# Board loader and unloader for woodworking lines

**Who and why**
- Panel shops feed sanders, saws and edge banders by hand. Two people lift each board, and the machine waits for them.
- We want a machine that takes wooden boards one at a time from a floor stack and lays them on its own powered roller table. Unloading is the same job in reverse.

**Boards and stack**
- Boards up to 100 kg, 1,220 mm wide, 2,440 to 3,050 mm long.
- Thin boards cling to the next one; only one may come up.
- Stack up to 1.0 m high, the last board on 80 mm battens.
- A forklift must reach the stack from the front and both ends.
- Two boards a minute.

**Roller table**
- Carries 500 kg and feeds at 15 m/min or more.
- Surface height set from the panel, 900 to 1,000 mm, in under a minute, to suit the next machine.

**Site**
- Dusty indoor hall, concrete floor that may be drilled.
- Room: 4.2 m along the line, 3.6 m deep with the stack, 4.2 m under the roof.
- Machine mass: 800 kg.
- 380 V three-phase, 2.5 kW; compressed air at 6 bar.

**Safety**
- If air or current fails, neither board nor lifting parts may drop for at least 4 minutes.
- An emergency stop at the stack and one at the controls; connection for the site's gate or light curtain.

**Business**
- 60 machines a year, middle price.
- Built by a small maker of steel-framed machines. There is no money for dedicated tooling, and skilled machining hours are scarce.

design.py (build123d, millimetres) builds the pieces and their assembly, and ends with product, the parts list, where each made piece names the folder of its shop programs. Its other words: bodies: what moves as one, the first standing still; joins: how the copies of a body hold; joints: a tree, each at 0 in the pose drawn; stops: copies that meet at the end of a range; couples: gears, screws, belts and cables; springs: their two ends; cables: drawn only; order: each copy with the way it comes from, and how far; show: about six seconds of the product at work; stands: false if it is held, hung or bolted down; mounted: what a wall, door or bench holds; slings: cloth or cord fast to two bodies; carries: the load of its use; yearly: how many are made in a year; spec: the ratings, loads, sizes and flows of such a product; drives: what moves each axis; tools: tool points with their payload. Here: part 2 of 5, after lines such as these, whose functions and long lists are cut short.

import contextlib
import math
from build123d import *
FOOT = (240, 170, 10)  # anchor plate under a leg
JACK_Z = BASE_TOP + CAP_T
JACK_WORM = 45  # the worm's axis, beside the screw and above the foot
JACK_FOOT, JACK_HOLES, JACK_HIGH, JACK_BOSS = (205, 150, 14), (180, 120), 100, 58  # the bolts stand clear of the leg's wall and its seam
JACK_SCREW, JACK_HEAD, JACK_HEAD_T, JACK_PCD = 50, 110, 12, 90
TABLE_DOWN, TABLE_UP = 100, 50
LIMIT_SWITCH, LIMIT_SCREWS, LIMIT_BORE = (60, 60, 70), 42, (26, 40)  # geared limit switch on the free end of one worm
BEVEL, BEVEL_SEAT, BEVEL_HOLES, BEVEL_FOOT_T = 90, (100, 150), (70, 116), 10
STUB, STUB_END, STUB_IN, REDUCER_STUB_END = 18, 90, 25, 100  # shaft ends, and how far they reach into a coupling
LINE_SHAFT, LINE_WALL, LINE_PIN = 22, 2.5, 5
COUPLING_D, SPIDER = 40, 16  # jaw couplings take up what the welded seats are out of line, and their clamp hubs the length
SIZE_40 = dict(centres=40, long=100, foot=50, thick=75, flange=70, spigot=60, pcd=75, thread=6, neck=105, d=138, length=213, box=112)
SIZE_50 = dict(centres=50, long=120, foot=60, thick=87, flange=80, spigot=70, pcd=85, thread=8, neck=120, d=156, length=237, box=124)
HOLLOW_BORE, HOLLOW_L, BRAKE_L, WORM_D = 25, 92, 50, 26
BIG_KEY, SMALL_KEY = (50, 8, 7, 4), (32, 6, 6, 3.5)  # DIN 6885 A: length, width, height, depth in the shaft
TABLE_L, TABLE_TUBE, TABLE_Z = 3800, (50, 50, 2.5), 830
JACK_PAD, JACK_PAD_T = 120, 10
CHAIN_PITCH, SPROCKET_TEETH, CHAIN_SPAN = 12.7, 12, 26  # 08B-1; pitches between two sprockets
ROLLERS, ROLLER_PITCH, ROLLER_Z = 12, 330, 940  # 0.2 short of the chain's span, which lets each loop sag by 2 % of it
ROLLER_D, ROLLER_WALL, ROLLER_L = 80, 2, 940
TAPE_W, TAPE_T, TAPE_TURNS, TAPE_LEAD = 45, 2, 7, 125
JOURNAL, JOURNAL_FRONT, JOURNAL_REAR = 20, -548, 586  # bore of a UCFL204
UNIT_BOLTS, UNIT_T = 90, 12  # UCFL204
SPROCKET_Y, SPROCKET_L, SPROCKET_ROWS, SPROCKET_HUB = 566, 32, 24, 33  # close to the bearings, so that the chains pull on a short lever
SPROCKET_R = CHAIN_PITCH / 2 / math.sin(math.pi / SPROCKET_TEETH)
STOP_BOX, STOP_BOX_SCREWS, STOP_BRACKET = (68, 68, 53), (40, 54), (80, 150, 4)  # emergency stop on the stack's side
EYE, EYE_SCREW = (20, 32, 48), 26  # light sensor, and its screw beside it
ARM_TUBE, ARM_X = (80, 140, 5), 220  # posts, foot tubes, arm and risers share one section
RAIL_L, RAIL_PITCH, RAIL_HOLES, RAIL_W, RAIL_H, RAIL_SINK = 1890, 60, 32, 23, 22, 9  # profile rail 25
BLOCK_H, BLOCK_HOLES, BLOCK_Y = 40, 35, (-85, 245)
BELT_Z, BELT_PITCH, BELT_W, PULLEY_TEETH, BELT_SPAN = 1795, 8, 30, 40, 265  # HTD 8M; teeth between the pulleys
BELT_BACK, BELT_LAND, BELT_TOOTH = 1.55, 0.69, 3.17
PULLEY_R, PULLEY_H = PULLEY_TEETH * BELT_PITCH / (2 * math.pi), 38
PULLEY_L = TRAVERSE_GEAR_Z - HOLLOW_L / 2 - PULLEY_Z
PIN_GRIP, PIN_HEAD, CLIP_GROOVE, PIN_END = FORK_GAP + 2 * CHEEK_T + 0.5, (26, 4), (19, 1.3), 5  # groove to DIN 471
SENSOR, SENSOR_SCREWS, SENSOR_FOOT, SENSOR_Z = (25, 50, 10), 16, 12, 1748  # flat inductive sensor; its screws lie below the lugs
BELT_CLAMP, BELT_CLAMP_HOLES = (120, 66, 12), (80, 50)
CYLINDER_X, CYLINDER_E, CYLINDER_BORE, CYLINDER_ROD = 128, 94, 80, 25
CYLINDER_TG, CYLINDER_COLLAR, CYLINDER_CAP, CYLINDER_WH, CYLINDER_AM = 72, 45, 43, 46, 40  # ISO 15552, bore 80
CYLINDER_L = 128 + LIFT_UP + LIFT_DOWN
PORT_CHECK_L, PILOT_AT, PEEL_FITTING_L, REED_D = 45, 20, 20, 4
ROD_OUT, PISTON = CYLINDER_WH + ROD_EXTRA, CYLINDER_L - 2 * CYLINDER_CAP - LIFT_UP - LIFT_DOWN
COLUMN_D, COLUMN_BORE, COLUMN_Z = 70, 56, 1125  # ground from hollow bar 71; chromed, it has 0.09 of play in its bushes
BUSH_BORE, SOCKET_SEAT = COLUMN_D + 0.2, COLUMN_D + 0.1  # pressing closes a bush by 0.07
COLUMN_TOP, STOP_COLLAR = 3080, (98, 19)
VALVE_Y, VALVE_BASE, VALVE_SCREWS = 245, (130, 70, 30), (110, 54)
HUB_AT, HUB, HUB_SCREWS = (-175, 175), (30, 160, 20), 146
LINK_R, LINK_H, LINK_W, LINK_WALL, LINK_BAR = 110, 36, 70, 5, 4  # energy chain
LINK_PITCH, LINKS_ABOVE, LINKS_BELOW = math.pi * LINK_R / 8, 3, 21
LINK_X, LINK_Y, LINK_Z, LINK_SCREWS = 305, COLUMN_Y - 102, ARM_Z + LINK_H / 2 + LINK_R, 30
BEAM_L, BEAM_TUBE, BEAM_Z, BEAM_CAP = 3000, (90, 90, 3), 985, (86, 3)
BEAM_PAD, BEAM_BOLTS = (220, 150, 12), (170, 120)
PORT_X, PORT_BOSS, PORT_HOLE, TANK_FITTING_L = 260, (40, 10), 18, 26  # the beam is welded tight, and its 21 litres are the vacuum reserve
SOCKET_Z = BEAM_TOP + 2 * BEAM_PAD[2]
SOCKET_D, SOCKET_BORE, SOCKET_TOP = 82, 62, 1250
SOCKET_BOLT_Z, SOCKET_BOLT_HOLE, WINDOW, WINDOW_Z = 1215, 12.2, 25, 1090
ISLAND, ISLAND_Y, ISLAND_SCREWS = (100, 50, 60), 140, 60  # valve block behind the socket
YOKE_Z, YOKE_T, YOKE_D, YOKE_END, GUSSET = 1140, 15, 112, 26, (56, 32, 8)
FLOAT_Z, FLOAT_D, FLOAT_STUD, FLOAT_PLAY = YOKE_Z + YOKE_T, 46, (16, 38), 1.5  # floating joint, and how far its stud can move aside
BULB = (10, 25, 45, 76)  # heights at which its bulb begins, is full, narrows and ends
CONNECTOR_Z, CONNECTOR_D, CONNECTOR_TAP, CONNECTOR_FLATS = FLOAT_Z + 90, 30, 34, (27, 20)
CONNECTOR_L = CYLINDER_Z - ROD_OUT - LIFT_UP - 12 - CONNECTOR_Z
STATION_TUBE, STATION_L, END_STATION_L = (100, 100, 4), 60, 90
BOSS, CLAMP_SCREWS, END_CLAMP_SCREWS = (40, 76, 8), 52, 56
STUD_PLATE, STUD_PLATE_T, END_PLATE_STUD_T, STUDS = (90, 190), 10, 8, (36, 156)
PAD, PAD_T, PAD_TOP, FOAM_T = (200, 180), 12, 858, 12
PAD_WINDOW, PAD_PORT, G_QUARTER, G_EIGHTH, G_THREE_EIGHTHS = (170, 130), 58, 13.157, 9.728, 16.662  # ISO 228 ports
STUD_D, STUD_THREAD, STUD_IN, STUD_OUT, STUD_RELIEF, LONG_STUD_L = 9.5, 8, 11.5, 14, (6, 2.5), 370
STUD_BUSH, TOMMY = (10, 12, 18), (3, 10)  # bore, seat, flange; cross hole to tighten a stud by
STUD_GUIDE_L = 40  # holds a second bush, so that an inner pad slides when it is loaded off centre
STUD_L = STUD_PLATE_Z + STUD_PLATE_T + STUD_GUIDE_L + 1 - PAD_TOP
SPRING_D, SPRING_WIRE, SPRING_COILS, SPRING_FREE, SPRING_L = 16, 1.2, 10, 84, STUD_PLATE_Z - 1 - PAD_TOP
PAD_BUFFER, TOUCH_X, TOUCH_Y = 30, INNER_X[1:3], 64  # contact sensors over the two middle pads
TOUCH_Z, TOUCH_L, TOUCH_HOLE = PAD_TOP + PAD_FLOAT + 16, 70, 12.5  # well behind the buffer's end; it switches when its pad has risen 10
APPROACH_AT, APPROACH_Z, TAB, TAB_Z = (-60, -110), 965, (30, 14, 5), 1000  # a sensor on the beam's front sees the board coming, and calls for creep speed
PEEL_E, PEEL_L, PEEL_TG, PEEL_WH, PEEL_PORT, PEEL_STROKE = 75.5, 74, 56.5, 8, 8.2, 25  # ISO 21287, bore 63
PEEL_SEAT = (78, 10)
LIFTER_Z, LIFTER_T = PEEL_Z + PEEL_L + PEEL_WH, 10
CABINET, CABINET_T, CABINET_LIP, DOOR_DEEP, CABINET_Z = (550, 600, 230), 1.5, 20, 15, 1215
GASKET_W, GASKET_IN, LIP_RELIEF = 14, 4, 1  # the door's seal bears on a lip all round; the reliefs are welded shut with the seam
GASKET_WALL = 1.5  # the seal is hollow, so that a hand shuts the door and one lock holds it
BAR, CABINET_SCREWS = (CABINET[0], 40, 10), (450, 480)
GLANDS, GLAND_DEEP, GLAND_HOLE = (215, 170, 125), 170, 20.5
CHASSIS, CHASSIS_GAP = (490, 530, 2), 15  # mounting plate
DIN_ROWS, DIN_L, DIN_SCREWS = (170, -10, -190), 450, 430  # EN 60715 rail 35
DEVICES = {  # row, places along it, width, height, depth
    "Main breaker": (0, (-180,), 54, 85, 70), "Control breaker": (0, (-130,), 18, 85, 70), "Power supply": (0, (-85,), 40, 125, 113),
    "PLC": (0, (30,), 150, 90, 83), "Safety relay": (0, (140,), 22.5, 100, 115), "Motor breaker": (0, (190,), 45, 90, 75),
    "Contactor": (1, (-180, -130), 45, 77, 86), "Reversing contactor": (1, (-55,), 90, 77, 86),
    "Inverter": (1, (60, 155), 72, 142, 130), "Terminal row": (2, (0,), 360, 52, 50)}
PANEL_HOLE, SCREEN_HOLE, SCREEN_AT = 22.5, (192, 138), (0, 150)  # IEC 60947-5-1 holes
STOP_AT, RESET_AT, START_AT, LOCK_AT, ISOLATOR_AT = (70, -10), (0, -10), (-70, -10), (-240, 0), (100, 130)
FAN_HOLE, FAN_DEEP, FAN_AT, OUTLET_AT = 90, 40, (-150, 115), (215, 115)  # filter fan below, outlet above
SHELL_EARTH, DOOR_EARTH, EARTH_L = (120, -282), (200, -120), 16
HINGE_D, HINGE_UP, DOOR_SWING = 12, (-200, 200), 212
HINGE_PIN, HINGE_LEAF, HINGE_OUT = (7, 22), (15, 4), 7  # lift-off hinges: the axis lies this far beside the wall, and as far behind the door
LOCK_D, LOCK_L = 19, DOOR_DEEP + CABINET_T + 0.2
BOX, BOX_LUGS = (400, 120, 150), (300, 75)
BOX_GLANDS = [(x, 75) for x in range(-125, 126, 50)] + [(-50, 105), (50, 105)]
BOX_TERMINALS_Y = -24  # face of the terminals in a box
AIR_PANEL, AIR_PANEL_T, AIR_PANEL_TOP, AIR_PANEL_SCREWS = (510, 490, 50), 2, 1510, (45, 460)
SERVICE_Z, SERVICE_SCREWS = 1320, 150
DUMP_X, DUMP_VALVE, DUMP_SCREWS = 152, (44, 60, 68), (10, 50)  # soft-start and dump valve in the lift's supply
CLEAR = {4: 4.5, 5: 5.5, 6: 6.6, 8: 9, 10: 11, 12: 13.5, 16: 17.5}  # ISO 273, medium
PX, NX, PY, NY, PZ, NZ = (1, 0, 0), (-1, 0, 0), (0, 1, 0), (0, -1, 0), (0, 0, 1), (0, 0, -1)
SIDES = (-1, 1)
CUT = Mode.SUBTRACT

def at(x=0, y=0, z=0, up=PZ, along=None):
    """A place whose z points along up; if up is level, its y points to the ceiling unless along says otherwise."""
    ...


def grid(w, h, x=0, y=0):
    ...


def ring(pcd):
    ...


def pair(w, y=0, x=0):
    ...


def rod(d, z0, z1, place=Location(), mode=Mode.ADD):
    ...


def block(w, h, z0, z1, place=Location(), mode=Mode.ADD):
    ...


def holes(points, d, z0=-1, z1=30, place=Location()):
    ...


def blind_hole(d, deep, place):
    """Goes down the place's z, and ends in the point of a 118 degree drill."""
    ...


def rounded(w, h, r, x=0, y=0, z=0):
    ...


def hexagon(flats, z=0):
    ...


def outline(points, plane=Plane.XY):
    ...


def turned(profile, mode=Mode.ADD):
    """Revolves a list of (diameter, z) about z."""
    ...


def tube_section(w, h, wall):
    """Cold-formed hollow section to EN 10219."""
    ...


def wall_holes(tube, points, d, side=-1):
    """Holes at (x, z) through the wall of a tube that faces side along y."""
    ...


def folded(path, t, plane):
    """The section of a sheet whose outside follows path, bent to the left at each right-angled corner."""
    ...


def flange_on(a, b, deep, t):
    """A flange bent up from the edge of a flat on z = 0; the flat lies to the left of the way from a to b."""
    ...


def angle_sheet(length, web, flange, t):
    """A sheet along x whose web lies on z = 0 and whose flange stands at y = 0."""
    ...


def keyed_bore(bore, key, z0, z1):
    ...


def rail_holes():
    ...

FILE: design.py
def make_socket():
    seat, top = COLUMN_Z - SOCKET_Z, SOCKET_TOP - SOCKET_Z
    with BuildPart() as socket:
        turned([(SOCKET_BORE, 0), (SOCKET_D, 0), (SOCKET_D, top - 1), (SOCKET_D - 2, top), (SOCKET_SEAT + 2, top), (SOCKET_SEAT, top - 1), (SOCKET_SEAT, seat), (SOCKET_BORE, seat)])
        rod(SOCKET_BOLT_HOLE, -SOCKET_D, SOCKET_D, at(z=SOCKET_BOLT_Z - SOCKET_Z, up=PY), CUT)
        rod(WINDOW, 0, SOCKET_D, at(z=WINDOW_Z - SOCKET_Z, up=PY), CUT)
    return socket.part


def make_socket_flange():
    w, h, t = BEAM_PAD
    reach = ISLAND_Y + ISLAND[1] / 2 + 5
    with BuildPart() as flange:
        extrude(rounded(w, h, 10), t)
        extrude(rounded(ISLAND[0], reach, 10, y=reach / 2), t)  # tongue for the valve block
        holes(grid(*BEAM_BOLTS), CLEAR[10])
        holes(pair(ISLAND_SCREWS, ISLAND_Y), 6)
    return flange.part


def make_yoke():
    lean = math.asin((YOKE_D / 2 - YOKE_END) / CYLINDER_X)
    inner, outer = ((x + r * math.sin(lean), r * math.cos(lean)) for x, r in ((0, YOKE_D / 2), (CYLINDER_X, YOKE_END)))
    with BuildPart() as yoke:
        with BuildSketch():
            with BuildLine():
                ThreePointArc((-inner[0], inner[1]), (0, YOKE_D / 2), inner)
                Line(inner, outer)
                ThreePointArc(outer, (CYLINDER_X + YOKE_END, 0), (outer[0], -outer[1]))
                Line((outer[0], -outer[1]), (inner[0], -inner[1]))
                ThreePointArc((inner[0], -inner[1]), (0, -YOKE_D / 2), (-inner[0], -inner[1]))
                Line((-inner[0], -inner[1]), (-outer[0], -outer[1]))
                ThreePointArc((-outer[0], -outer[1]), (-CYLINDER_X - YOKE_END, 0), (-outer[0], outer[1]))
                Line((-outer[0], outer[1]), (-inner[0], inner[1]))
            make_face()
        extrude(amount=YOKE_T)
        holes([(0, 0)], SOCKET_D + 0.4)
        holes(pair(2 * CYLINDER_X), CLEAR[FLOAT_STUD[0]])
    return yoke.part


def make_gusset():
    w, h, t = GUSSET
    with BuildPart() as gusset:
        extrude(outline([(0, 0), (w, 0), (w, 5), (5, h), (0, h)]), t)
    return gusset.part


def make_rod_connector():
    (flats, wide), d, long = CONNECTOR_FLATS, CONNECTOR_D, CONNECTOR_L
    with BuildPart() as connector:
        turned([(0, 0), (d - 2, 0), (d, 1), (d, long - 1), (d - 2, long), (0, long)])
        for end in (at(up=NZ), at(z=long)):
            blind_hole(20, CONNECTOR_TAP, end)  # M20 x 1.5, the rod thread of ISO 15552
        for s in SIDES:
            block(flats, d, (long - wide) / 2, (long + wide) / 2, Pos(s * flats, 0), CUT)  # spanner flats
    return connector.part


def make_beam():
    long = BEAM_L - 2 * BEAM_CAP[1]
    with BuildPart() as beam:
        extrude(tube_section(*BEAM_TUBE), long)
        holes([(0, long / 2 + s * PORT_X) for s in SIDES], PORT_HOLE, 0, BEAM_TUBE[0], at(up=PX))
    return beam.part


def make_port_boss():
    w, t = PORT_BOSS
    with BuildPart() as boss:
        extrude(rounded(w, w, 8), t)
        holes([(0, 0)], G_THREE_EIGHTHS)
    return boss.part


def make_beam_cap():
    with BuildPart() as cap:
        extrude(rounded(BEAM_CAP[0], BEAM_CAP[0], 4), BEAM_CAP[1])
    return cap.part


def make_beam_pad():
    with BuildPart() as pad:
        extrude(rounded(BEAM_PAD[0], BEAM_PAD[1], 10), BEAM_PAD[2])
        holes(grid(*BEAM_BOLTS), 10)
    return pad.part


# ======== suction stations

def make_station_sleeve():
    with BuildPart() as sleeve:
        extrude(tube_section(*STATION_TUBE), STATION_L)
        wall_holes(STATION_TUBE, pair(CLAMP_SCREWS, STATION_L / 2), CLEAR[8], 1)
    return sleeve.part


def make_end_sleeve():
    with BuildPart() as sleeve:
        extrude(tube_section(*STATION_TUBE), END_STATION_L)
        wall_holes(STATION_TUBE, pair(END_CLAMP_SCREWS, END_STATION_L / 2), CLEAR[8])
    return sleeve.part


def make_clamp_boss():
    with BuildPart() as boss:
        extrude(rounded(BOSS[0], BOSS[1], 5), BOSS[2])
        holes([(0, s * CLAMP_SCREWS / 2) for s in SIDES], 8)
    return boss.part


def stud_plate(t, stud_hole, middle_hole):
    with BuildPart() as plate:
        extrude(rounded(*STUD_PLATE, 8), t)
        holes(grid(*STUDS), stud_hole)
        holes([(0, 0)], middle_hole)
    return plate.part


def make_stud_plate():
    with BuildPart() as plate:
        add(stud_plate(STUD_PLATE_T, STUD_BUSH[1], 8))
        holes([(0, TOUCH_Y)], TOUCH_HOLE)  # for a contact sensor
    return plate.part


def make_stud_guide():
    return make_ring(*STUD_BUSH[1:], STUD_GUIDE_L)


def make_sensor_tab():
    """Its origin lies on the station's axis; it reaches round a stud and past the pad's edge."""
    (x, y), (w, root, t), wall = APPROACH_AT, TAB, -STATION_TUBE[0] / 2
    with BuildPart() as tab:
        with BuildSketch() as sketch:
            Polygon((0, wall), (x - w / 2, wall), (x - w / 2, y - w / 2), (x + w / 2, y - w / 2), (x + w / 2, wall - root), (0, wall - root), align=None)
            fillet(sketch.vertices(), 4)
        extrude(amount=t)
        holes([APPROACH_AT], TOUCH_HOLE)
    return tab.part


def make_end_stud_plate():
    with BuildPart() as plate:
        add(stud_plate(END_PLATE_STUD_T, STUD_BUSH[1], 8))
        holes([(0, s * END_CLAMP_SCREWS / 2) for s in SIDES], 8)
    return plate.part


def make_lifter_plate():
    return stud_plate(LIFTER_T, STUD_D + 1, CLEAR[10])


def make_peel_seat():
    with BuildPart() as seat:
        extrude(rounded(PEEL_SEAT[0], PEEL_SEAT[0], 5), PEEL_SEAT[1])
        holes(grid(PEEL_TG, PEEL_TG), 6)
    return seat.part


def make_pad_plate():
    with BuildPart() as plate:
        extrude(rounded(*PAD, 10), PAD_T)
        holes(grid(*STUDS), STUD_THREAD)  # the foam closes these from below
        holes([(-PAD_PORT, 0)], G_QUARTER)
    return plate.part


def make_pad_foam():
    with BuildPart() as foam:
        with BuildSketch():
            RectangleRounded(*PAD, 10)
            RectangleRounded(*PAD_WINDOW, 10, mode=CUT)
        extrude(amount=FOAM_T)
    return foam.part


def stud_end(long):
    """A threaded end from its tip to its shoulder at z = 0."""
    relief, wide = STUD_RELIEF
    return [(0, -long), (STUD_THREAD - 2, -long), (STUD_THREAD, 1 - long), (STUD_THREAD, -wide), (relief, -wide), (relief, 0), (STUD_D, 0)]


def make_pad_stud():
    with BuildPart() as stud:
        turned(stud_end(STUD_IN) + [(d, STUD_L - z) for d, z in stud_end(STUD_OUT)[::-1]])
        rod(TOMMY[0], -STUD_D, STUD_D, at(z=TOMMY[1], up=PX), CUT)
    return stud.part


def make_long_stud():
    with BuildPart() as stud:
        turned(stud_end(STUD_IN) + [(STUD_D, LONG_STUD_L - 1), (STUD_D - 2, LONG_STUD_L), (0, LONG_STUD_L)])
        rod(TOMMY[0], -STUD_D, STUD_D, at(z=TOMMY[1], up=PX), CUT)
    return stud.part


def make_pad_spring():
    with BuildPart() as spring:
        rod(SPRING_D, 0, SPRING_L)
        rod(SPRING_D - 2 * SPRING_WIRE, 0, SPRING_L, mode=CUT)
    return spring.part


# ======== cabinet

def make_cabinet_shell():
    w, h, deep = CABINET
    path = [(CABINET_LIP - w / 2, deep), (-w / 2, deep), (-w / 2, 0), (w / 2, 0), (w / 2, deep), (w / 2 - CABINET_LIP, deep)]
    with BuildPart() as shell:
        extrude(folded(path, CABINET_T, Plane.XZ), h / 2 - CABINET_T, both=True)
        holes(grid(*CABINET_SCREWS), CLEAR[8])
        for points, d in (([ISOLATOR_AT], PANEL_HOLE), ([FAN_AT, OUTLET_AT], FAN_HOLE)):
            holes(points, d, -w / 2 - 1, 5 - w / 2, at(up=PX))
    return shell.part


def cabinet_lid(side):
    """Its lip is bent toward the inside, and stands between the shell's two."""
    w, _, deep = CABINET
    opening, edge = w - 2 * CABINET_LIP, deep - 2 * CABINET_T
    with BuildPart() as lid:
        extrude(rounded(w, deep, 2 * CABINET_T, y=deep / 2), CABINET_T)
        block(opening, 6 * CABINET_T, 0, CABINET_T, Pos(0, deep), CUT)
        flange_on(*pair(opening - 2 * LIP_RELIEF, edge)[::-1], CABINET_LIP, CABINET_T)
        holes([(-side * x, GLAND_DEEP) for x in GLANDS], GLAND_HOLE)
    return lid.part


def make_cabinet_floor():
    return cabinet_lid(-1)


def make_cabinet_lid():
    return cabinet_lid(1)


DOOR_CORNER = 5  # each flange stops this far short of the corner, outside the seal


def make_cabinet_door():
    w, h, _ = CABINET
    with BuildPart() as door:
        for across, long, plane in ((w, h, Plane.XZ), (h, w, Plane.YZ)):
            path = [(-across / 2, DOOR_DEEP), (-across / 2, 0), (across / 2, 0), (across / 2, DOOR_DEEP)]
            extrude(folded(path, CABINET_T, plane), long / 2 - DOOR_CORNER, both=True)
        holes([STOP_AT, RESET_AT, START_AT], PANEL_HOLE)
        holes([LOCK_AT], LOCK_D + 0.3)
        block(*SCREEN_HOLE, 0, CABINET_T, Pos(*SCREEN_AT), CUT)
    return door.part


def make_chassis_plate():
    with BuildPart() as plate:
        extrude(rounded(CHASSIS[0], CHASSIS[1], 5), CHASSIS[2])
        holes(grid(*CABINET_SCREWS), CLEAR[8])
        holes([p for y in DIN_ROWS for p in pair(DIN_SCREWS, y)], CLEAR[4])
    return plate.part


def make_air_panel():
    with BuildPart() as panel:
        angle_sheet(*AIR_PANEL, AIR_PANEL_T)
        holes([p for down in AIR_PANEL_SCREWS for p in pair(2 * ARM_X, down)], CLEAR[5])
        holes(pair(SERVICE_SCREWS, AIR_PANEL_TOP - SERVICE_Z) + [(DUMP_X, AIR_PANEL_TOP - SERVICE_Z - up) for up in DUMP_SCREWS], CLEAR[6])
    return panel.part


# ======== bought units, drawn to their catalogue sizes

def make_gearbox(size):
    """Worm reducer: the output lies along z, the worm along x above it, the seat faces -z."""
    c, half = size["centres"], size["thick"] / 2
    worm = at(0, c, 0, PX)
    with BuildPart() as box:
        extrude(rounded(size["long"], size["foot"] + c + 33, 10, y=(c + 33 - size["foot"]) / 2, z=-half), 2 * half)
        for y in (-0.6 * c, 0, 0.6 * c, 1.2 * c):
            block(8, 8, 8 - half, half - 8, Pos(-size["long"] / 2, y), CUT)  # cooling grooves
        rod(size["spigot"], -half - 2.5, half + 2.5)
        rod(60, 0, size["flange"] - 12, worm)
        rod(size["neck"], size["flange"] - 12, size["flange"], worm)
        holes(ring(size["pcd"]), size["thread"], -half, 15 - half)
        rod(40.2, -half - 3, half + 3, mode=CUT)
        rod(2 * c - WORM_D + 1, -11, 11, mode=CUT)
        rod(WORM_D + 0.2, -36, size["flange"], worm, CUT)
    return box.part


def make_hollow_wheel():
    with BuildPart() as wheel:
        rod(40, -HOLLOW_L / 2, HOLLOW_L / 2)
        rod(2 * SIZE_50["centres"] - WORM_D - 1, -10.9, 10.9)
        keyed_bore(HOLLOW_BORE, BIG_KEY, -HOLLOW_L, HOLLOW_L)
    return wheel.part


def make_table_wheel():
    with BuildPart() as wheel:
        rod(40, -40, 40)
        rod(2 * SIZE_40["centres"] - WORM_D - 1, -10.9, 10.9)
        rod(STUB, -REDUCER_STUB_END, REDUCER_STUB_END)
        holes([(0, s * (REDUCER_STUB_END - STUB_IN / 2)) for s in SIDES], LINE_PIN, -STUB, STUB, at(up=NY))
    return wheel.part


def make_motor(size, brake=0):
    """IEC B14 motor along z from its flange; the terminal box faces +y."""
    d, end, fins = size["d"], size["length"] + brake, 42
    cowl = size["length"] - 0.4 * d
    with BuildPart() as motor:
        with BuildSketch(Plane.XY.offset(fins)):
            Circle(0.44 * d)
            with PolarLocations(0.45 * d, 28):
                Rectangle(0.09 * d, 3)
        extrude(amount=cowl - fins)
        turned([(0, 0), (size["neck"], 0), (size["neck"], fins - 12), (0.96 * d, fins - 6), (0.96 * d, fins + 12), (0, fins + 12)])
        turned([(0, cowl), (d, cowl), (d, end - 18), (d - 8, end - 6), (d - 24, end), (0, end)])
        for k in (0.7, 0.55, 0.4, 0.25):
            turned([(k * d, end - 3), (k * d + 10, end - 3), (k * d + 10, end), (k * d, end)], CUT)  # air grille
        box = at(0, 0, fins + 60, PY)
        block(94, 94, 0.3 * d, size["box"] - 8, box)
        block(98, 98, size["box"] - 8, size["box"], box)
        rod(20, fins + 100, fins + 122, Pos(0, size["box"] - 25))  # cable gland
        rod(WORM_D + 0.2, 0, cowl, mode=CUT)
        rod(0.5 * d + 1, fins + 9, cowl - 9, mode=CUT)
    return motor.part


def make_rotor(size):
    cowl = size["length"] - 0.4 * size["d"]
    with BuildPart() as rotor:
        rod(WORM_D, -size["flange"] - 35.9, cowl - 0.1)
        rod(0.5 * size["d"], 52, cowl - 10)
    return rotor.part


JACK_AXIS = at(JACK_WORM, 0, JACK_WORM, PY)
JACK_TAPS = [JACK_AXIS * at(x, 0, s * JACK_BOSS, (0, 0, s)) for x, _ in pair(LIMIT_SCREWS) for s in SIDES]


def make_jack_housing():
    with BuildPart() as housing:
        extrude(rounded(JACK_FOOT[0], JACK_FOOT[1], 10), JACK_FOOT[2])
        turned([(0, 0), (112, 0), (104, 72), (92, 72), (92, 84), (72, 88), (72, JACK_HIGH), (0, JACK_HIGH)])
        rod(54, -JACK_BOSS, JACK_BOSS, JACK_AXIS)
        holes(grid(*JACK_HOLES), CLEAR[10])
        rod(JACK_SCREW + 0.2, 0, JACK_HIGH, mode=CUT)
        rod(STUB + 0.2, -JACK_BOSS, JACK_BOSS, JACK_AXIS, CUT)
        rod(40.4, -20.1, 20.1, JACK_AXIS, CUT)
        for tap in JACK_TAPS:
            rod(5, -13, 0, tap, CUT)
    return housing.part


def make_through_shaft(hand=0):
    """A jack's worm, or a bevel gearbox's through shaft with its crown wheel on the side that hand gives; a pin hole in each end."""
    with BuildPart() as shaft:
        rod(STUB, -STUB_END, STUB_END)
        rod(40, -20, 20)
        if hand:
            rod(56, hand * 19.1, hand * 26)
        holes([(0, s * (STUB_END - STUB_IN / 2)) for s in SIDES], LINE_PIN, -STUB, STUB, at(up=NY))
    return shaft.part


def make_coupling():
    """The hub at z = 0 is pinned on a stub, the other is slit and clamps a line shaft; hubs and spider are drawn as one."""
    long = 2 * STUB_IN + SPIDER
    with BuildPart() as coupling:
        rod(COUPLING_D, 0, long)
        rod(STUB + 0.02, 0, STUB_IN + 2, mode=CUT)
        rod(LINE_SHAFT, long - STUB_IN - 3, long, mode=CUT)
        rod(LINE_PIN, -COUPLING_D, COUPLING_D, at(z=STUB_IN / 2, up=NY), CUT)
        with Locations((0, 0, long / 2)), PolarLocations(COUPLING_D / 2, 8):
            Box(2, 6, SPIDER, mode=CUT)  # the spider's teeth between the jaws
        block(2, COUPLING_D, long - STUB_IN + 2, long, Pos(0, COUPLING_D / 2), CUT)
        rod(8.5, 8, 15, at(0, 15.5, long - 10, PX))  # head of its clamp screw
    return coupling.part


LIMIT_PIN_Z, LIMIT_GLAND_Z, GLAND_OUT = STUB_END - STUB_IN / 2 - JACK_BOSS, LIMIT_SWITCH[2] - 12, 15


def make_limit_switch():
    w, h, long = LIMIT_SWITCH
    with BuildPart() as case:
        extrude(rounded(w, h, 4), long)
        rod(16, 0, GLAND_OUT, at(0, -h / 2, LIMIT_GLAND_Z, NY))
        rod(LIMIT_BORE[0], 0, LIMIT_BORE[1], mode=CUT)
        rod(8, 0, h, at(z=LIMIT_PIN_Z, up=PY), CUT)  # the pin goes in here
        holes(pair(LIMIT_SCREWS), CLEAR[5], 0, long)
    return case.part


def make_limit_rotor():
    with BuildPart() as hub:
        add(make_ring(STUB + 0.02, LIMIT_BORE[0] - 0.2, LIMIT_BORE[1] - 3).moved(Pos(0, 0, 2)))
        rod(LINE_PIN, -STUB, STUB, at(z=LIMIT_PIN_Z, up=NY), CUT)
    return hub.part


def make_jack_screw():
    top = TABLE_Z - JACK_PAD_T
    neck, stop = JACK_Z + JACK_HIGH + TABLE_DOWN - top, JACK_Z - TABLE_UP - top
    with BuildPart() as screw:
        turned([(0, 0), (JACK_HEAD, 0), (JACK_HEAD, -JACK_HEAD_T), (74, -JACK_HEAD_T), (56, -50), (56, neck), (JACK_SCREW, neck), (JACK_SCREW, stop),
                (JACK_SCREW + 4, stop), (JACK_SCREW + 4, stop - 10), (0, stop - 10)])
        holes(ring(JACK_PCD), CLEAR[8], -JACK_HEAD_T, 0)
    return screw.part


def make_bevel_housing():
    through, inlet = at(z=BEVEL / 2, up=PY), at(z=BEVEL / 2, up=NX)
    with BuildPart() as housing:
        extrude(rounded(BEVEL, BEVEL, 8), BEVEL)
        chamfer(housing.edges().group_by(Axis.Z)[-1], 4)
        extrude(rounded(BEVEL, BEVEL_HOLES[1] + 22, 6), BEVEL_FOOT_T)
        rod(60, -BEVEL / 2 - 5, BEVEL / 2 + 5, through)
        rod(60, 0, BEVEL / 2 + 5, inlet)
        holes(grid(*BEVEL_HOLES), CLEAR[8])
        rod(STUB + 0.2, -BEVEL, BEVEL, through, CUT)
        rod(STUB + 0.2, 0, BEVEL, inlet, CUT)
        rod(56.4, -26.1, 26.1, through, CUT)
        rod(38.2, 0, 35.1, inlet, CUT)
    return housing.part


def make_bevel_pinion():
    with BuildPart() as pinion:
        rod(38, 20, 35)
        rod(STUB, 20, STUB_END)
        rod(LINE_PIN, -STUB, STUB, at(z=STUB_END - STUB_IN / 2, up=NY), CUT)
    return pinion.part


def make_bearing_unit():
    with BuildPart() as housing:
        extrude(outline([(-47, -11), (0, -30), (47, -11), (47, 11), (0, 30), (-47, 11)]), UNIT_T)
        for x, _ in pair(UNIT_BOLTS):
            rod(23, 0, UNIT_T, Pos(x, 0))
        turned([(0, 0), (60, 0), (60, UNIT_T), (55, 25.5), (0, 25.5)])
        rod(5, 0, 36, Pos(0, 0, 19) * Rot(0, 0, -50) * Rot(0, 90, 0))  # grease nipple
        holes(pair(UNIT_BOLTS), 12)
        holes([(0, 0)], 28.3)
    return housing.part


GRUBS = [Rot(0, 0, turn) * at(z=28.7, up=PX) for turn in (0, 120)]


def make_bearing_insert():
    with BuildPart() as insert:
        rod(28.2, 2.3, 33.3)
        holes([(0, 0)], JOURNAL, 0, 34)
        for grub in GRUBS:
            rod(6, 0, 15, grub, CUT)
    return insert.part


def make_sprocket():
    """Two rows of teeth on one hub, centred on z = 0; a tooth gap and the keyway point along x."""
    r = SPROCKET_R
    with BuildSketch() as teeth:
        Circle(r + 2.4)
        with PolarLocations(r, SPROCKET_TEETH):
            Circle(4.3, mode=CUT)
            Polygon((-1.5, -4), (3, -6.3), (3, 6.3), (-1.5, 4), align=None, mode=CUT)
    with BuildPart() as sprocket:
        rod(SPROCKET_HUB, -SPROCKET_L / 2, SPROCKET_L / 2)
        for s in SIDES:
            extrude(teeth.sketch.moved(Pos(0, 0, s * SPROCKET_ROWS / 2)), 3.6, both=True)
        keyed_bore(JOURNAL, SMALL_KEY, -SPROCKET_L, SPROCKET_L)
        rod(6, 0, SPROCKET_HUB, at(up=PY), CUT)
    return sprocket.part


def loop_point(s, r, span, out=0):
    """The point s along a loop round two wheels of radius r, clockwise from the top of the first, and out from its pitch line."""
    half = span + math.pi * r
    back, s = s >= half, s % half
    turn = max(s - span, 0) / r
    x, y = min(s, span) + (r + out) * math.sin(turn), (r + out) * math.cos(turn)
    return (span - x, -y) if back else (x, y)


def make_roller_chain():
    wrap = 2 * math.pi * SPROCKET_R / SPROCKET_TEETH
    half = [k * ROLLER_PITCH / CHAIN_SPAN for k in range(CHAIN_SPAN)] + [ROLLER_PITCH + k * wrap for k in range(SPROCKET_TEETH // 2)]
    pins = [loop_point(s, SPROCKET_R, ROLLER_PITCH) for s in half]
    pins += [(ROLLER_PITCH - x, -y) for x, y in pins]
    with BuildSketch() as plates:  # inner and outer plates as one band
        with Locations((ROLLER_PITCH / 2, 0)):
            SlotCenterToCenter(ROLLER_PITCH, 2 * SPROCKET_R + 9)
            SlotCenterToCenter(ROLLER_PITCH, 2 * SPROCKET_R - 9, mode=CUT)
        with Locations(*pins):
            Circle(5.9)
    with BuildPart() as chain:
        for z in (-7.25, 3.9):
            extrude(plates.sketch.moved(Pos(0, 0, z)), 3.35, dir=PZ)
        with Locations(*pins):
            Cylinder(4.25, 8)
    return chain.part


def make_roller_tape():
    r = ROLLER_D / 2 + 0.02
    with BuildPart() as tape:
        with BuildLine() as path:
            Helix(TAPE_LEAD, TAPE_LEAD * TAPE_TURNS, r)
        sweep(outline([(r, 0), (r + TAPE_T, 0), (r + TAPE_T, TAPE_W), (r, TAPE_W)], Plane.XZ), path.line, is_frenet=True)
    return tape.part


def make_timing_belt():
    span, root, tip = BELT_SPAN * BELT_PITCH, -BELT_LAND, -BELT_LAND - BELT_TOOTH
    tooth = [(-2.7, root), (-1.3, tip), (1.3, tip), (2.7, root)]
    inside = [loop_point((k + 0.5) * BELT_PITCH + u, PULLEY_R, span, out) for k in range(2 * BELT_SPAN + PULLEY_TEETH) for u, out in tooth]
    with BuildSketch() as back:
        with Locations((span / 2, 0)):
            SlotCenterToCenter(span, 2 * (PULLEY_R + BELT_BACK))
    with BuildPart() as belt:
        extrude(Face(back.face().outer_wire(), [Wire.make_polygon(inside)]), BELT_W, dir=PZ)
    return belt.part


def make_drive_pulley():
    r = PULLEY_R - BELT_LAND - 0.02
    with BuildPart() as pulley:
        with BuildSketch():
            Circle(r)
            with PolarLocations(r, PULLEY_TEETH, 180 / PULLEY_TEETH):
                Polygon((-3.4, -1.6), (0.3, -3.2), (0.3, 3.2), (-3.4, 1.6), align=None, mode=CUT)
        extrude(amount=PULLEY_H)
        for z in (0, PULLEY_H - 2):
            rod(107, z, z + 2)
        rod(56, PULLEY_H, PULLEY_L)
        keyed_bore(HOLLOW_BORE, BIG_KEY, 0, PULLEY_L)
    return pulley.part


def make_belt_clamp():
    """Its toothed face lies on z = 0."""
    w, h, t = BELT_CLAMP
    with BuildPart() as clamp:
        block(w, h, 0, t)
        with BuildSketch(Plane.XZ):
            with GridLocations(BELT_PITCH, 1, w // BELT_PITCH, 1):
                Polygon((-2.8, 0), (2.8, 0), (1.4, 3.3), (-1.4, 3.3), align=None)
        extrude(amount=BELT_W / 2 + 1, both=True, mode=CUT)
        holes(grid(*BELT_CLAMP_HOLES), CLEAR[6])
    return clamp.part


def rail_section(play):
    w, waist, h = RAIL_W / 2 + play, 8.3 + play, RAIL_H
    half = [(w, -play), (w, 0.45 * h), (waist, 0.58 * h), (waist, 0.68 * h), (w, 0.8 * h), (w, h - 1 + play), (w - 1, h + play)]
    return outline(half + [(-y, z) for y, z in half[::-1]], Plane.YZ)


def make_profile_rail():
    with BuildPart() as rail:
        extrude(rail_section(0), RAIL_L / 2, both=True)
        holes(rail_holes(), 7)
        holes(rail_holes(), 11, RAIL_H - RAIL_SINK, RAIL_H)
    return rail.part


def make_rail_block():
    with BuildPart() as carriage:
        block(58, 48, 5.5, BLOCK_H)
        block(84, 46.5, 5.5, BLOCK_H - 2)  # end caps with their wipers
        extrude(rail_section(0.05), 42, both=True, mode=CUT)
        holes(grid(BLOCK_HOLES, BLOCK_HOLES), 6, BLOCK_H - 8, BLOCK_H)
    return carriage.part


def make_cylinder_body():
    """The front face lies on z = 0, the rod leaves along +z, the ports face +y."""
    e, cap = CYLINDER_E, CYLINDER_CAP
    with BuildPart() as body:
        for z in (-cap, -CYLINDER_L):
            extrude(rounded(e, e, 10, z=z), cap)
        with BuildSketch(Plane.XY.offset(-cap)):
            RectangleRounded(e - 3, e - 3, 18)
            with Locations((0, e / 2 - 1.5), (e / 2 - 1.5, 0), (1.5 - e / 2, 0)):
                Rectangle(3, 3, mode=CUT)
            with Locations((0, e / 2 - 4.5), (e / 2 - 4.5, 0), (4.5 - e / 2, 0)):
                Circle(REED_D / 2, mode=CUT)  # sensor slots
        extrude(amount=2 * cap - CYLINDER_L)
        rod(CYLINDER_COLLAR, -CYLINDER_L - 4, -CYLINDER_L)
        rod(CYLINDER_COLLAR, 0, 34)
        rod(CYLINDER_BORE, cap - CYLINDER_L, -cap, mode=CUT)
        rod(CYLINDER_ROD + 0.1, -cap, 34, mode=CUT)
        for z0, z1 in ((-16, 0), (-CYLINDER_L, 16 - CYLINDER_L)):
            holes(grid(CYLINDER_TG, CYLINDER_TG), 10, z0, z1)
        for z in (-cap / 2, cap / 2 - CYLINDER_L):
            rod(G_THREE_EIGHTHS, -10, 0, at(0, e / 2, z, PY), CUT)
            rod(6, -2, 0, at(0.3 * e, e / 2, z, PY), CUT)  # cushion screw
    return body.part

def make_cylinder_rod():
    back = CYLINDER_CAP - CYLINDER_L
    front = back + PISTON
    with BuildPart() as piston:
        turned([(0, back), (CYLINDER_BORE - 0.1, back), (CYLINDER_BORE - 0.1, front), (CYLINDER_ROD, front), (CYLINDER_ROD, ROD_OUT), (20, ROD_OUT),
                (20, ROD_OUT + CYLINDER_AM - 1), (18, ROD_OUT + CYLINDER_AM), (0, ROD_OUT + CYLINDER_AM)])
        for s in SIDES:
            block(22, CYLINDER_ROD, ROD_OUT - 7, ROD_OUT, Pos(s * 22, 0), CUT)  # spanner flats
    return piston.part


FLOAT_HEAD, FLOAT_TOP = (32, 26, 44), CONNECTOR_Z - FLOAT_Z + 26  # the stud's head in its case: diameter, from, to; and the stud's tip


def make_floating_joint():
    """Its case seats on z = 0, and leaves the stud room to tilt and to move aside."""
    (stud, long), (head, low, high) = FLOAT_STUD, FLOAT_HEAD
    with BuildPart() as case:
        turned([(0, -long), (stud - 3, -long), (stud, 1.5 - long), (stud, 0), (27, 0), (27, BULB[0]), (FLOAT_D, BULB[1]), (FLOAT_D, BULB[2]), (CONNECTOR_D, BULB[3]), (0, BULB[3])])
        extrude(hexagon(27), BULB[0])
        rod(head + 2 * FLOAT_PLAY, low, high, mode=CUT)
        rod(20 + 4 * FLOAT_PLAY, high, BULB[3], mode=CUT)
    return case.part


def make_floating_stud():
    """Its ball and the ball's sliding cups are drawn as one head."""
    head, low, high = FLOAT_HEAD
    with BuildPart() as stud:
        turned([(0, low + 0.05), (head - 14, low + 0.05), (head, low + 5), (head, high), (20, high), (20, FLOAT_TOP - 1), (18, FLOAT_TOP), (0, FLOAT_TOP)])
    return stud.part


def make_peel_body():
    """The rear face lies on z = 0, the ports face -y."""
    with BuildPart() as body:
        extrude(rounded(PEEL_E, PEEL_E, 7.5), PEEL_L)
        for x, y in ((PEEL_E / 2, 0), (-PEEL_E / 2, 0), (0, PEEL_E / 2)):
            block(5.2, 5.2, 2 * PEEL_PORT, PEEL_L - 2 * PEEL_PORT, Pos(x, y), CUT)  # sensor slots
        holes(grid(PEEL_TG, PEEL_TG), 6.8, 0, PEEL_L)
        rod(63, 2 * PEEL_PORT, PEEL_L - 2 * PEEL_PORT, mode=CUT)
        rod(16.1, PEEL_L / 2, PEEL_L, mode=CUT)
        for z in (PEEL_PORT, PEEL_L - PEEL_PORT):
            rod(G_EIGHTH, -7.5, 0, at(0, -PEEL_E / 2, z, NY), CUT)
    return body.part


def make_peel_rod():
    top = PEEL_L + PEEL_WH
    with BuildPart() as piston:
        rod(62.9, 2 * PEEL_PORT, PEEL_L - 2 * PEEL_PORT - PEEL_STROKE)
        rod(16, 2 * PEEL_PORT, top)
        rod(10, top - 16, top, mode=CUT)
    return piston.part


def make_fitting(thread, long, flats, high, tube):
    """Straight push-in fitting; it seats on z = 0."""
    with BuildPart() as fitting:
        extrude(hexagon(flats), high / 2)
        rod(thread, -long, 0)
        rod(flats - 1, 0, high)
        rod(tube - 2, -long, high, mode=CUT)
        rod(tube + 0.2, high - 12, high, mode=CUT)
    return fitting.part


def make_port_check():
    """Its pilot tube enters from +y."""
    pilot = at(z=PILOT_AT, up=PY)
    with BuildPart() as check:
        add(make_fitting(G_THREE_EIGHTHS, 9, 22, PORT_CHECK_L, 10))
        rod(10, 6, 20, pilot)
        rod(4.2, 8, 20, pilot, CUT)
    return check.part


def make_throttle_elbow():
    """The tube enters from -y."""
    outlet = at(0, 0, 20, NY)
    with BuildPart() as elbow:
        extrude(hexagon(19), 8)
        rod(G_THREE_EIGHTHS, -9, 0)
        rod(20, 0, 34)
        rod(11, 34, 46)  # throttle screw
        rod(17, 0, 32, outlet)
        rod(8, -9, 24, mode=CUT)
        rod(10.2, 0, 32, outlet, CUT)
    return elbow.part


ELBOW_L, ELBOW_Z = 28, 15


def make_pad_elbow():
    """The tube enters from +y."""
    outlet = at(0, 0, ELBOW_Z, PY)
    with BuildPart() as elbow:
        extrude(hexagon(17), 5)
        rod(G_QUARTER, -9, 0)
        rod(16, 0, 26)
        rod(14, 0, ELBOW_L, outlet)
        rod(6, -9, ELBOW_Z + 3, mode=CUT)
        rod(8.2, 0, ELBOW_L, outlet, CUT)
    return elbow.part


EJECTOR_L, EJECTOR_PORT_Z, EJECTOR_AIR, EJECTOR_LEAD = 130, 20, 5, -8  # the last two: x of the air tube and of the switch's lead


def make_ejector():
    """The non-return flap in its vacuum port is left off."""
    inlet = at(0, EJECTOR_L / 2, EJECTOR_PORT_Z, PY, PX)
    with BuildPart() as ejector:
        extrude(hexagon(22), 4)
        extrude(rounded(36, EJECTOR_L, 4, z=4), 32)
        rod(G_THREE_EIGHTHS, -9, 0)
        rod(24, 0, 20, at(0, -EJECTOR_L / 2, EJECTOR_PORT_Z, NY))  # silencer
        rod(11, -9, EJECTOR_PORT_Z, mode=CUT)
        holes([(EJECTOR_AIR, 0)], 10.2, -12, 0, inlet)
        holes([(EJECTOR_LEAD, 0)], 4.2, -12, 0, inlet)
        holes([(EJECTOR_AIR, 0)], 6, -EJECTOR_L - 20, -10, inlet)
    return ejector.part


# y, z and size in each end face: three pads, the two ends of a peel cylinder, two sensors, and the vacuum from the beam or the air to the ejector
ISLAND_PORTS = [(-12, 12, 8), (-12, 26, 8), (-12, 40, 8), (6, 38, 6), (6, 50, 6), (2, 26, 4), (12, 26, 4), (14, 12, 10)]
ISLAND_INLETS = [(-5.5, 12), (6, 8)]  # x and size of the air tube and of the cable


def make_valve_block():
    w, h, t = ISLAND
    with BuildPart() as island:
        extrude(rounded(w, h, 3), t)
        for x in (-15, 0, 15):
            block(1, h, t - 2, t, Pos(x, 0), CUT)  # joints between the valves
        rod(20, t - 2, t + 22, Pos(0, 12))  # knob of the peel's regulator
        holes(pair(ISLAND_SCREWS), CLEAR[6], 0, t)
        for s in SIDES:
            for y, z, d in ISLAND_PORTS:
                rod(d + 0.2, -10, 0, at(s * w / 2, y, z, (s, 0, 0)), CUT)
        for x, d in ISLAND_INLETS:
            rod(d + 0.2, -10, 0, at(x, -h / 2, WINDOW_Z - SOCKET_Z, NY), CUT)
    return island.part


VALVE_OUTLETS, VALVE_PORT_Z, VALVE_COILS = (42, 14), 18, 105  # x of the outlets to the lower and the upper cylinder ends; x of the coils' ends
VALVE_PILOTS, CREEP_AT = 28, (22, 24.5)  # x of the outlets that open the port checks; the creep valve's coil
RISE_THROTTLE = (14, 26)  # knob of the one-way throttle that meters the air into the lower ends


def make_lift_valve():
    w, h, t = VALVE_BASE
    with BuildPart() as valve:
        block(w, h, 0, t)
        block(96, 27, t, t + 40)
        for s in SIDES:
            block(VALVE_COILS - 48, 22, t + 6, t + 36, Pos(s * (VALVE_COILS + 48) / 2, 0))
            rod(16, 0, 28, at(s * 25, h / 2, VALVE_PORT_Z, PY))  # silencer
            holes([(s * x, VALVE_PORT_Z) for x in VALVE_OUTLETS], 10.2, h / 2 - 12, h / 2, at(up=NY))
        holes(pair(2 * VALVE_PILOTS, VALVE_PORT_Z), 4.2, h / 2 - 12, h / 2, at(up=NY))
        block(30, 20, t, t + 36, Pos(*CREEP_AT))
        rod(20, t, t + 45, Pos(-CREEP_AT[0], CREEP_AT[1]))  # knob of the down stroke's regulator
        rod(RISE_THROTTLE[0], t, t + RISE_THROTTLE[1], Pos(0, -CREEP_AT[1]))
        rod(12.2, -12, 0, at(w / 2, 0, VALVE_PORT_Z, PX), CUT)
        holes(grid(*VALVE_SCREWS), CLEAR[6], 0, t)
    return valve.part


HUB_SOCKETS = range(-56, 57, 16)


def make_sensor_hub():
    with BuildPart() as hub:
        extrude(rounded(HUB[0], HUB[1], 6), HUB[2])
        for y in HUB_SOCKETS:
            rod(14, HUB[2], HUB[2] + 14, Pos(0, y))
        holes([(0, s * HUB_SCREWS / 2) for s in SIDES], CLEAR[6])
    return hub.part


def make_energy_chain():
    """The bend lies about z, toward -x; both runs leave it along +x."""
    def link(k):  # the pivot between links k - 1 and k, counted from the top of the bend; its y points out of the loop
        bend = min(max(k, 0), 8)
        return Rot(0, 0, bend * 180 / 8) * Pos((bend - k) * LINK_PITCH, LINK_R)

    first, last, inner = -LINKS_ABOVE, 8 + LINKS_BELOW, LINK_W / 2 - LINK_WALL
    pivots = [link(k) for k in range(first + 1, last)]
    with BuildSketch() as side:
        Circle(LINK_R + LINK_H / 2)
        Circle(LINK_R - LINK_H / 2, mode=CUT)
        Rectangle(4 * LINK_R, 4 * LINK_R, align=(Align.MIN, Align.CENTER), mode=CUT)
        for s, n in ((1, LINKS_ABOVE), (-1, LINKS_BELOW)):
            with Locations((0, s * LINK_R)):
                Rectangle(n * LINK_PITCH, LINK_H, align=(Align.MIN, Align.CENTER))
        with Locations(*pivots):
            Circle(6, mode=CUT)
            with Locations((0, LINK_H / 2), (0, -LINK_H / 2)):
                Rectangle(6, 6, rotation=45, mode=CUT)  # the gaps between two links
    with BuildPart() as chain:
        for z in (-LINK_W / 2, inner):
            extrude(side.sketch.moved(Pos(0, 0, z)), LINK_WALL, dir=PZ)
        with Locations(*[link(k + 0.5) * Pos(0, s * (LINK_H - LINK_BAR - 1) / 2) for k in range(first + 1, last - 1) for s in SIDES]):
            Box(18, LINK_BAR, 2 * inner)
        for k, s in ((first, -1), (last - 1, 1)):  # the two end brackets
            foot = link(k + 0.5) * Pos(0, s * (LINK_H - LINK_BAR) / 2)
            block(30, LINK_BAR, -inner, inner, foot)
            holes([(0, z * LINK_SCREWS / 2) for z in SIDES], CLEAR[6], -LINK_BAR, LINK_BAR, foot * at(up=NY))
    return chain.part


def make_buffer(d, thread):
    with BuildPart() as buffer:
        rod(d, 0, d)
        fillet(buffer.edges().group_by(Axis.Z)[-1], 3)
        rod(thread, -thread, 0)
    return buffer.part


def make_contact_sensor():
    with BuildPart() as sensor:
        rod(12, 0, TOUCH_L)
    return sensor.part


def make_station_sensor():
    """Its screws lie on y = 0, and its sensing face above them."""
    w, h, t = SENSOR
    with BuildPart() as sensor:
        extrude(rounded(w, h, 2, y=h / 2 - SENSOR_FOOT), t)
        holes(pair(SENSOR_SCREWS), CLEAR[4])
    return sensor.part


def make_reed_switch():
    with BuildPart() as switch:
        rod(REED_D - 0.02, -15, 15, at(z=-3, up=NY))
        block(2.9, 30, -3, 1)
        block(6, 30, 0, 5)
    return switch.part


def make_light_sensor():
    with BuildPart() as sensor:
        extrude(rounded(EYE[1], EYE[0], 3), EYE[2])
        block(EYE_SCREW + 8, EYE[0] - 6, 0, 3, Pos(EYE_SCREW / 2 + 4, 0))
        holes([(EYE_SCREW, 0)], CLEAR[6])
        holes([(0, 0)], 12, EYE[2] - 1, EYE[2])  # lens
    return sensor.part


def make_ring(bore, outside, high):
    """Washer, shim, rivet nut or bearing ring, standing on z = 0."""
    with BuildPart() as part:
        rod(outside, 0, high)
        rod(bore, 0, high, mode=CUT)
    return part.part


def make_stud_bush():
    bore, seat, flange = STUD_BUSH
    with BuildPart() as bush:
        turned([(bore + 0.06, -8), (seat - 0.6, -8), (seat, -7.2), (seat, 0), (flange, 0), (flange, 1), (bore + 0.06, 1)])
    return bush.part


def make_set_collar():
    with BuildPart() as collar:
        add(make_ring(STUD_BUSH[0], 20, 10))
        rod(5, 0, 11, at(z=5, up=PX), CUT)
    return collar.part


def make_stop_collar():
    d, t = STOP_COLLAR
    with BuildPart() as collar:
        add(make_ring(COLUMN_D, d, t))
        block(2, d / 2, 0, t, Pos(0, d / 4), CUT)
        rod(13, 14, 22, at(0, (d + COLUMN_D) / 4, t / 2, PX))  # head of its clamp screw
    return collar.part


def make_column_grommet():
    with BuildPart() as grommet:
        turned([(44, -15), (COLUMN_BORE - 2, -15), (COLUMN_BORE + 1, -12), (COLUMN_BORE + 1, 0), (COLUMN_D, 0), (COLUMN_D, 5), (44, 5)])
        fillet(grommet.edges().group_by(Axis.Z)[-1], 3)
    return grommet.part


def make_circlip():
    """DIN 471, 20 x 1.2."""
    inner, lug, back, eye, wide, gap = CLIP_GROOVE[0] / 2, 4, 2.6, 2, 4, 3.6
    with BuildPart() as clip:
        with BuildSketch() as flat:
            with Locations((0, 0.2 * back)):
                Circle(inner + 0.8 * back)
            with Locations(*pair(gap + wide, -0.6 * inner)):
                Rectangle(wide, inner + lug, align=(Align.CENTER, Align.MAX))
            Circle(inner + lug, mode=Mode.INTERSECT)
            Circle(inner, mode=CUT)
            Rectangle(gap, inner + 2 * lug, align=(Align.CENTER, Align.MAX), mode=CUT)
            fillet(flat.vertices(), 0.15 * back)
            with Locations(*pair(gap + wide, -math.sqrt((inner + lug - eye) ** 2 - ((gap + wide) / 2) ** 2))):
                Circle(eye / 2, mode=CUT)
        extrude(amount=1.2)
    return clip.part


def make_key(key):
    with BuildPart() as part:
        with BuildSketch():
            SlotOverall(key[0], key[1])
        extrude(amount=key[2])
    return part.part


def make_spring_pin(long):
    with BuildPart() as pin:
        turned([(3, -long / 2), (4.4, -long / 2), (LINE_PIN, 1 - long / 2), (LINE_PIN, long / 2 - 1), (4.4, long / 2), (3, long / 2)])
    return pin.part


def make_grease_nipple():
    """DIN 71412 A, M8 x 1."""
    with BuildPart() as nipple:
        with BuildSketch():
            RegularPolygon(4.5, 6, major_radius=False, rotation=30)
        extrude(amount=3)
        turned([(0, -5.5), (6.8, -5.5), (8, -4.9), (8, 0), (6, 0), (6, 3), (4.9, 4.4), (4.9, 5.8), (6.5, 6.8), (6.5, 7.9), (3.2, 10.5), (0, 10.5)])
        rod(2, 10, 11, mode=CUT)
        with Locations((0, 0, 9.6)):
            Sphere(0.9)
        rod(2.5, -5.5, 3, mode=CUT)
    return nipple.part


def make_tube_plug():
    w, h, wall = TABLE_TUBE
    with BuildPart() as plug:
        extrude(rounded(w, h, 2 * wall), 5)
        extrude(rounded(w - 2 * wall, h - 2 * wall, wall), -17)
        block(w - 10, h - 10, -17, 0, mode=CUT)
    return plug.part


def make_anchor():
    """Stud, washer and nut; the end in the concrete is left off."""
    with BuildPart() as anchor:
        rod(16, 0, FOOT[2] + 24)
        rod(30, FOOT[2], FOOT[2] + 3)
        extrude(hexagon(24, FOOT[2] + 3), 14)
    return anchor.part


def make_standoff(thread, length):
    with BuildPart() as standoff:
        extrude(hexagon({5: 8, 8: 13}[thread]), length)
        rod(thread, -10, 0)
        rod(thread, length - 12, length, mode=CUT)
    return standoff.part


def make_terminal_box():
    """Stands on z = 0; it opens toward -y, and its glands and lugs are behind."""
    w, deep, h = BOX
    with BuildPart() as box:
        block(w, deep - 2, 0, h, Pos(0, 1))
        fillet(box.edges().filter_by(Axis.Y), 4)
        block(w - 3, deep - 3, 1.5, h - 1.5, Pos(0, -1), CUT)
        block(w - 80, 12, 20, h - 40, Pos(0, BOX_TERMINALS_Y - 6))  # terminals on their rail
        block(w - 80, 30, 1.5, 20, Pos(0, BOX_TERMINALS_Y - 6))
        for x, z in BOX_GLANDS:
            rod(24, 0, 22, at(x, deep / 2, z, PY))
            rod(12, -3, 22, at(x, deep / 2, z, PY), CUT)
        for x, y in pair(*BOX_LUGS):
            block(24, 30, 0, 3, Pos(x, y - 3))
        holes(pair(*BOX_LUGS), CLEAR[6], 0, 3)
    return box.part


def make_box_lid():
    w, deep, h = BOX
    with BuildPart() as lid:
        extrude(rounded(w, h, 4), 2)
        for x, y in grid(w - 24, h - 24):
            rod(9, 2, 4, Pos(x, y))  # quarter-turn screws
    return lid.part


SERVICE_PORTS, SERVICE_OUT, SERVICE_UP = 110, 40, 13  # x of its end faces; the ports' distance from the panel, and its two outlets' from its middle


def make_service_unit():
    """Its back lies on z = 0 and the bowl hangs toward -y."""
    with BuildPart() as unit:
        block(2 * SERVICE_PORTS, 54, 0, 2 * SERVICE_OUT - 12)
        rod(46, 27, 150, at(0, 0, SERVICE_OUT, NY))  # filter bowl
        rod(44, 27, 90, at(0, 0, SERVICE_OUT, PY))  # regulator knob
        rod(34, 27, 55, at(75, 0, SERVICE_OUT, PY))  # lockable shut-off
        block(30, 30, 27, 70, at(-75, 0, SERVICE_OUT, PY))  # pressure switch
        rod(50, SERVICE_OUT, 2 * SERVICE_OUT + 14)  # gauge
        holes(pair(SERVICE_SCREWS), 6, 0, 12)
        rod(12.2, -12, 0, at(SERVICE_PORTS, 0, SERVICE_OUT, PX), CUT)
        holes(pair(2 * SERVICE_UP, SERVICE_OUT), 12.2, SERVICE_PORTS - 12, SERVICE_PORTS, at(up=NX))
    return unit.part


DUMP_COIL = 100


def make_dump_valve():
    """Its back lies on z = 0, and its underside level with the service unit's middle."""
    w, h, deep = DUMP_VALVE
    with BuildPart() as valve:
        block(w, h, 0, deep, Pos(0, h / 2))
        block(30, 30, h, DUMP_COIL, at(0, 0, SERVICE_OUT, PY))
        rod(22, deep, deep + 32, Pos(0, h / 2))  # silencer
        holes([(0, up) for up in DUMP_SCREWS], 6, 0, 12)
        for s in SIDES:
            rod(12.2, -12, 0, at(s * w / 2, SERVICE_UP, SERVICE_OUT, (s, 0, 0)), CUT)
        rod(9, -w, w, at(0, SERVICE_UP, SERVICE_OUT, PX), CUT)
    return valve.part


def make_door_gasket():
    """It is 20 thick, and drawn as the shut door squeezes it."""
    w, h = (size - 2 * GASKET_IN for size in CABINET[:2])
    thick = DOOR_DEEP - CABINET_T + 0.3
    with BuildPart() as gasket:
        with BuildSketch():
            RectangleRounded(w, h, 5)
            Rectangle(w - 2 * GASKET_W, h - 2 * GASKET_W, mode=CUT)
        extrude(amount=thick)
        with BuildSketch(Plane.XY.offset(GASKET_WALL)):
            RectangleRounded(w - 2 * GASKET_WALL, h - 2 * GASKET_WALL, 5 - GASKET_WALL)
            Rectangle(w - 2 * (GASKET_W - GASKET_WALL), h - 2 * (GASKET_W - GASKET_WALL), mode=CUT)
        extrude(amount=thick - 2 * GASKET_WALL, mode=CUT)
    return gasket.part


def make_din_rail():
    half = [(13.5, 0), (13.5, 6.5), (17.5, 6.5), (17.5, 7.5), (12.5, 7.5), (12.5, 1)]
    with BuildPart() as rail:
        extrude(outline(half + [(-y, z) for y, z in half[::-1]], Plane.YZ), DIN_L / 2, both=True)
        holes(pair(DIN_SCREWS), CLEAR[4])
    return rail.part


def make_device(name):
    """Switchgear on its rail: z = 0 is the mounting plate, and the terminals lie on the two shoulders."""
    w, h, deep = DEVICES[name][2:]
    with BuildPart() as device:
        block(w, h, 3.5, 0.75 * deep)
        block(w, 0.55 * h, 0.75 * deep, deep)
        block(w, 35, 6.4, 7.5, mode=CUT)
        block(w, 34, 0, 6.4, mode=CUT)  # its two hooks snap behind the rail
        holes([(x, s * 0.39 * h) for x in range(9 - int(w / 2), int(w / 2) - 4, 15) for s in SIDES], 5, 0.75 * deep - 3, deep)
    return device.part


def make_inverter():
    w, h, _ = DEVICES["Inverter"][2:]
    with BuildPart() as inverter:
        add(make_device("Inverter"))
        with Locations((0, 0, 28)), GridLocations(8, 1, int(w / 8) - 1, 1):
            Box(6, h, 32, mode=CUT)  # between the fins of its heat sink
    return inverter.part


def make_earth_stud():
    with BuildPart() as stud:
        rod(6, 0, EARTH_L)
        rod(12, 0, 1.5)
        extrude(hexagon(10, 3), 10)  # two nuts with the ring lug between them
    return stud.part


def make_touch_screen():
    with BuildPart() as screen:
        extrude(rounded(SCREEN_HOLE[0] + 12, SCREEN_HOLE[1] + 8, 5), 5)
        block(SCREEN_HOLE[0] - 0.2, SCREEN_HOLE[1] - 0.2, -30, 0)
        block(154, 86, 4.5, 5, mode=CUT)
        for x, _ in pair(SCREEN_HOLE[0] / 2):
            block(16, SCREEN_HOLE[1] + 1.2, -CABINET_T - 4, -CABINET_T, Pos(x, 0))  # spring clips
    return screen.part


def make_louvre(deep):
    """A grille outside the sheet, and a duct that clips into the hole."""
    with BuildPart() as louvre:
        extrude(rounded(FAN_HOLE + 20, FAN_HOLE + 20, 6), 8)
        rod(FAN_HOLE - 0.2, -deep, 0)
        rod(FAN_HOLE + 1, -CABINET_T - 2, -CABINET_T)
        rod(FAN_HOLE - 4, -deep, 5, mode=CUT)
        with GridLocations(12, 1, 7, 1):
            Box(9, FAN_HOLE - 4, 16, mode=CUT, align=(Align.CENTER, Align.CENTER, Align.MIN))
    return louvre.part


def make_filter_fan():
    with BuildPart() as fan:
        add(make_louvre(FAN_DEEP))
        rod(32, -FAN_DEEP, -12)  # motor on its struts; the blades are left off
        for w, h in ((FAN_HOLE - 3, 4), (4, FAN_HOLE - 3)):
            block(w, h, -FAN_DEEP, 4 - FAN_DEEP)
    return fan.part


MUSHROOM = [(0, 0), (29.5, 0), (29.5, 11), (20, 11), (20, 20), (40, 20), (40, 32), (30, 39), (0, 39)]


def make_stop_station():
    w, h, deep = STOP_BOX
    with BuildPart() as case:
        extrude(rounded(w, h, 3), deep)
        rod(16, 0, GLAND_OUT, at(0, -h / 2, deep / 2, NY))
        holes(grid(*STOP_BOX_SCREWS), CLEAR[4], 0, deep)
        holes(grid(*STOP_BOX_SCREWS), 9, 3, deep)
    return case.part


def make_mushroom():
    with BuildPart() as head:
        turned(MUSHROOM)
    return head.part


def make_panel_switch(head):
    """A 22 mm control with a mushroom, a flush button or a rotary grip; its contacts lie within the barrel."""
    with BuildPart() as switch:
        rod(22, -45, 0)
        if head == "mushroom":
            turned(MUSHROOM)
        elif head == "button":
            turned([(0, 0), (29.5, 0), (29.5, 12), (24, 12), (24, 11), (0, 11)])
        else:
            extrude(rounded(64, 64, 6), 6)
            rod(48, 6, 16)
            block(12, 48, 16, 34)
    return switch.part


def make_panel_nut(thread, flats, high):
    with BuildPart() as nut:
        extrude(hexagon(flats), high)
        holes([(0, 0)], thread)
    return nut.part


def make_gland():
    with BuildPart() as gland:
        extrude(hexagon(25), 6.5)
        turned([(12, -9), (20, -9), (20, 0), (21, 0), (21, 10), (25, 10), (25, 22), (18, 27), (12, 27)])
        holes([(0, 0)], 12)
    return gland.part


def make_hinge_half(upper):
    """The barrel stands about z, with the joint at z = 0; the leaves lie toward -y."""
    s = 1 if upper else -1
    with BuildPart() as half:
        rod(HINGE_D, 0, s * 30)
        block(*HINGE_LEAF, s * 0.5, s * 30, Pos(-s * (HINGE_LEAF[0] + HINGE_D / 2) / 2, HINGE_LEAF[1] / 2 - HINGE_OUT))
        if upper:
            rod(HINGE_PIN[0] + 0.1, 0, HINGE_PIN[1] + 0.5, mode=CUT)
        else:
            rod(HINGE_PIN[0], 0, HINGE_PIN[1])
    return half.part


def make_lock_barrel():
    with BuildPart() as barrel:
        turned([(13.1, 0.2 - LOCK_L), (LOCK_D, 0.2 - LOCK_L), (LOCK_D, 0), (26, 0), (24, 3), (13.1, 3)])
    return barrel.part


def make_lock_handle():
    with BuildPart() as handle:
        rod(13, -LOCK_L, 3.1)
        rod(20, 3.1, 14)
        extrude(rounded(62, 12, 5, -19, z=14), 10)
        block(8, 8, -LOCK_L - 1.9, -LOCK_L)
        rod(5, -LOCK_L - 2, 10 - LOCK_L, mode=CUT)
    return handle.part


def make_lock_cam():
    with BuildPart() as cam:
        extrude(rounded(40, 16, 5, 10), 2)
        block(8.05, 8.05, 0, 2, mode=CUT)
    return cam.part


HEADS = {4: (7, 3, 7, 2.8, 3.2), 5: (8.5, 4, 8, 3.5, 4.7), 6: (10, 5, 10, 4, 5.2), 8: (13, 6, 13, 5.3, 6.8), 10: (16, 8, 16, 6.4, 8.4),
         12: (18, 10, 18, 7.5, 10.8), 16: (24, 14, 24, 10, 14.8), 20: (30, 17, 30, 12.5, 18)}  # cap head, its socket, flats, bolt head, nut
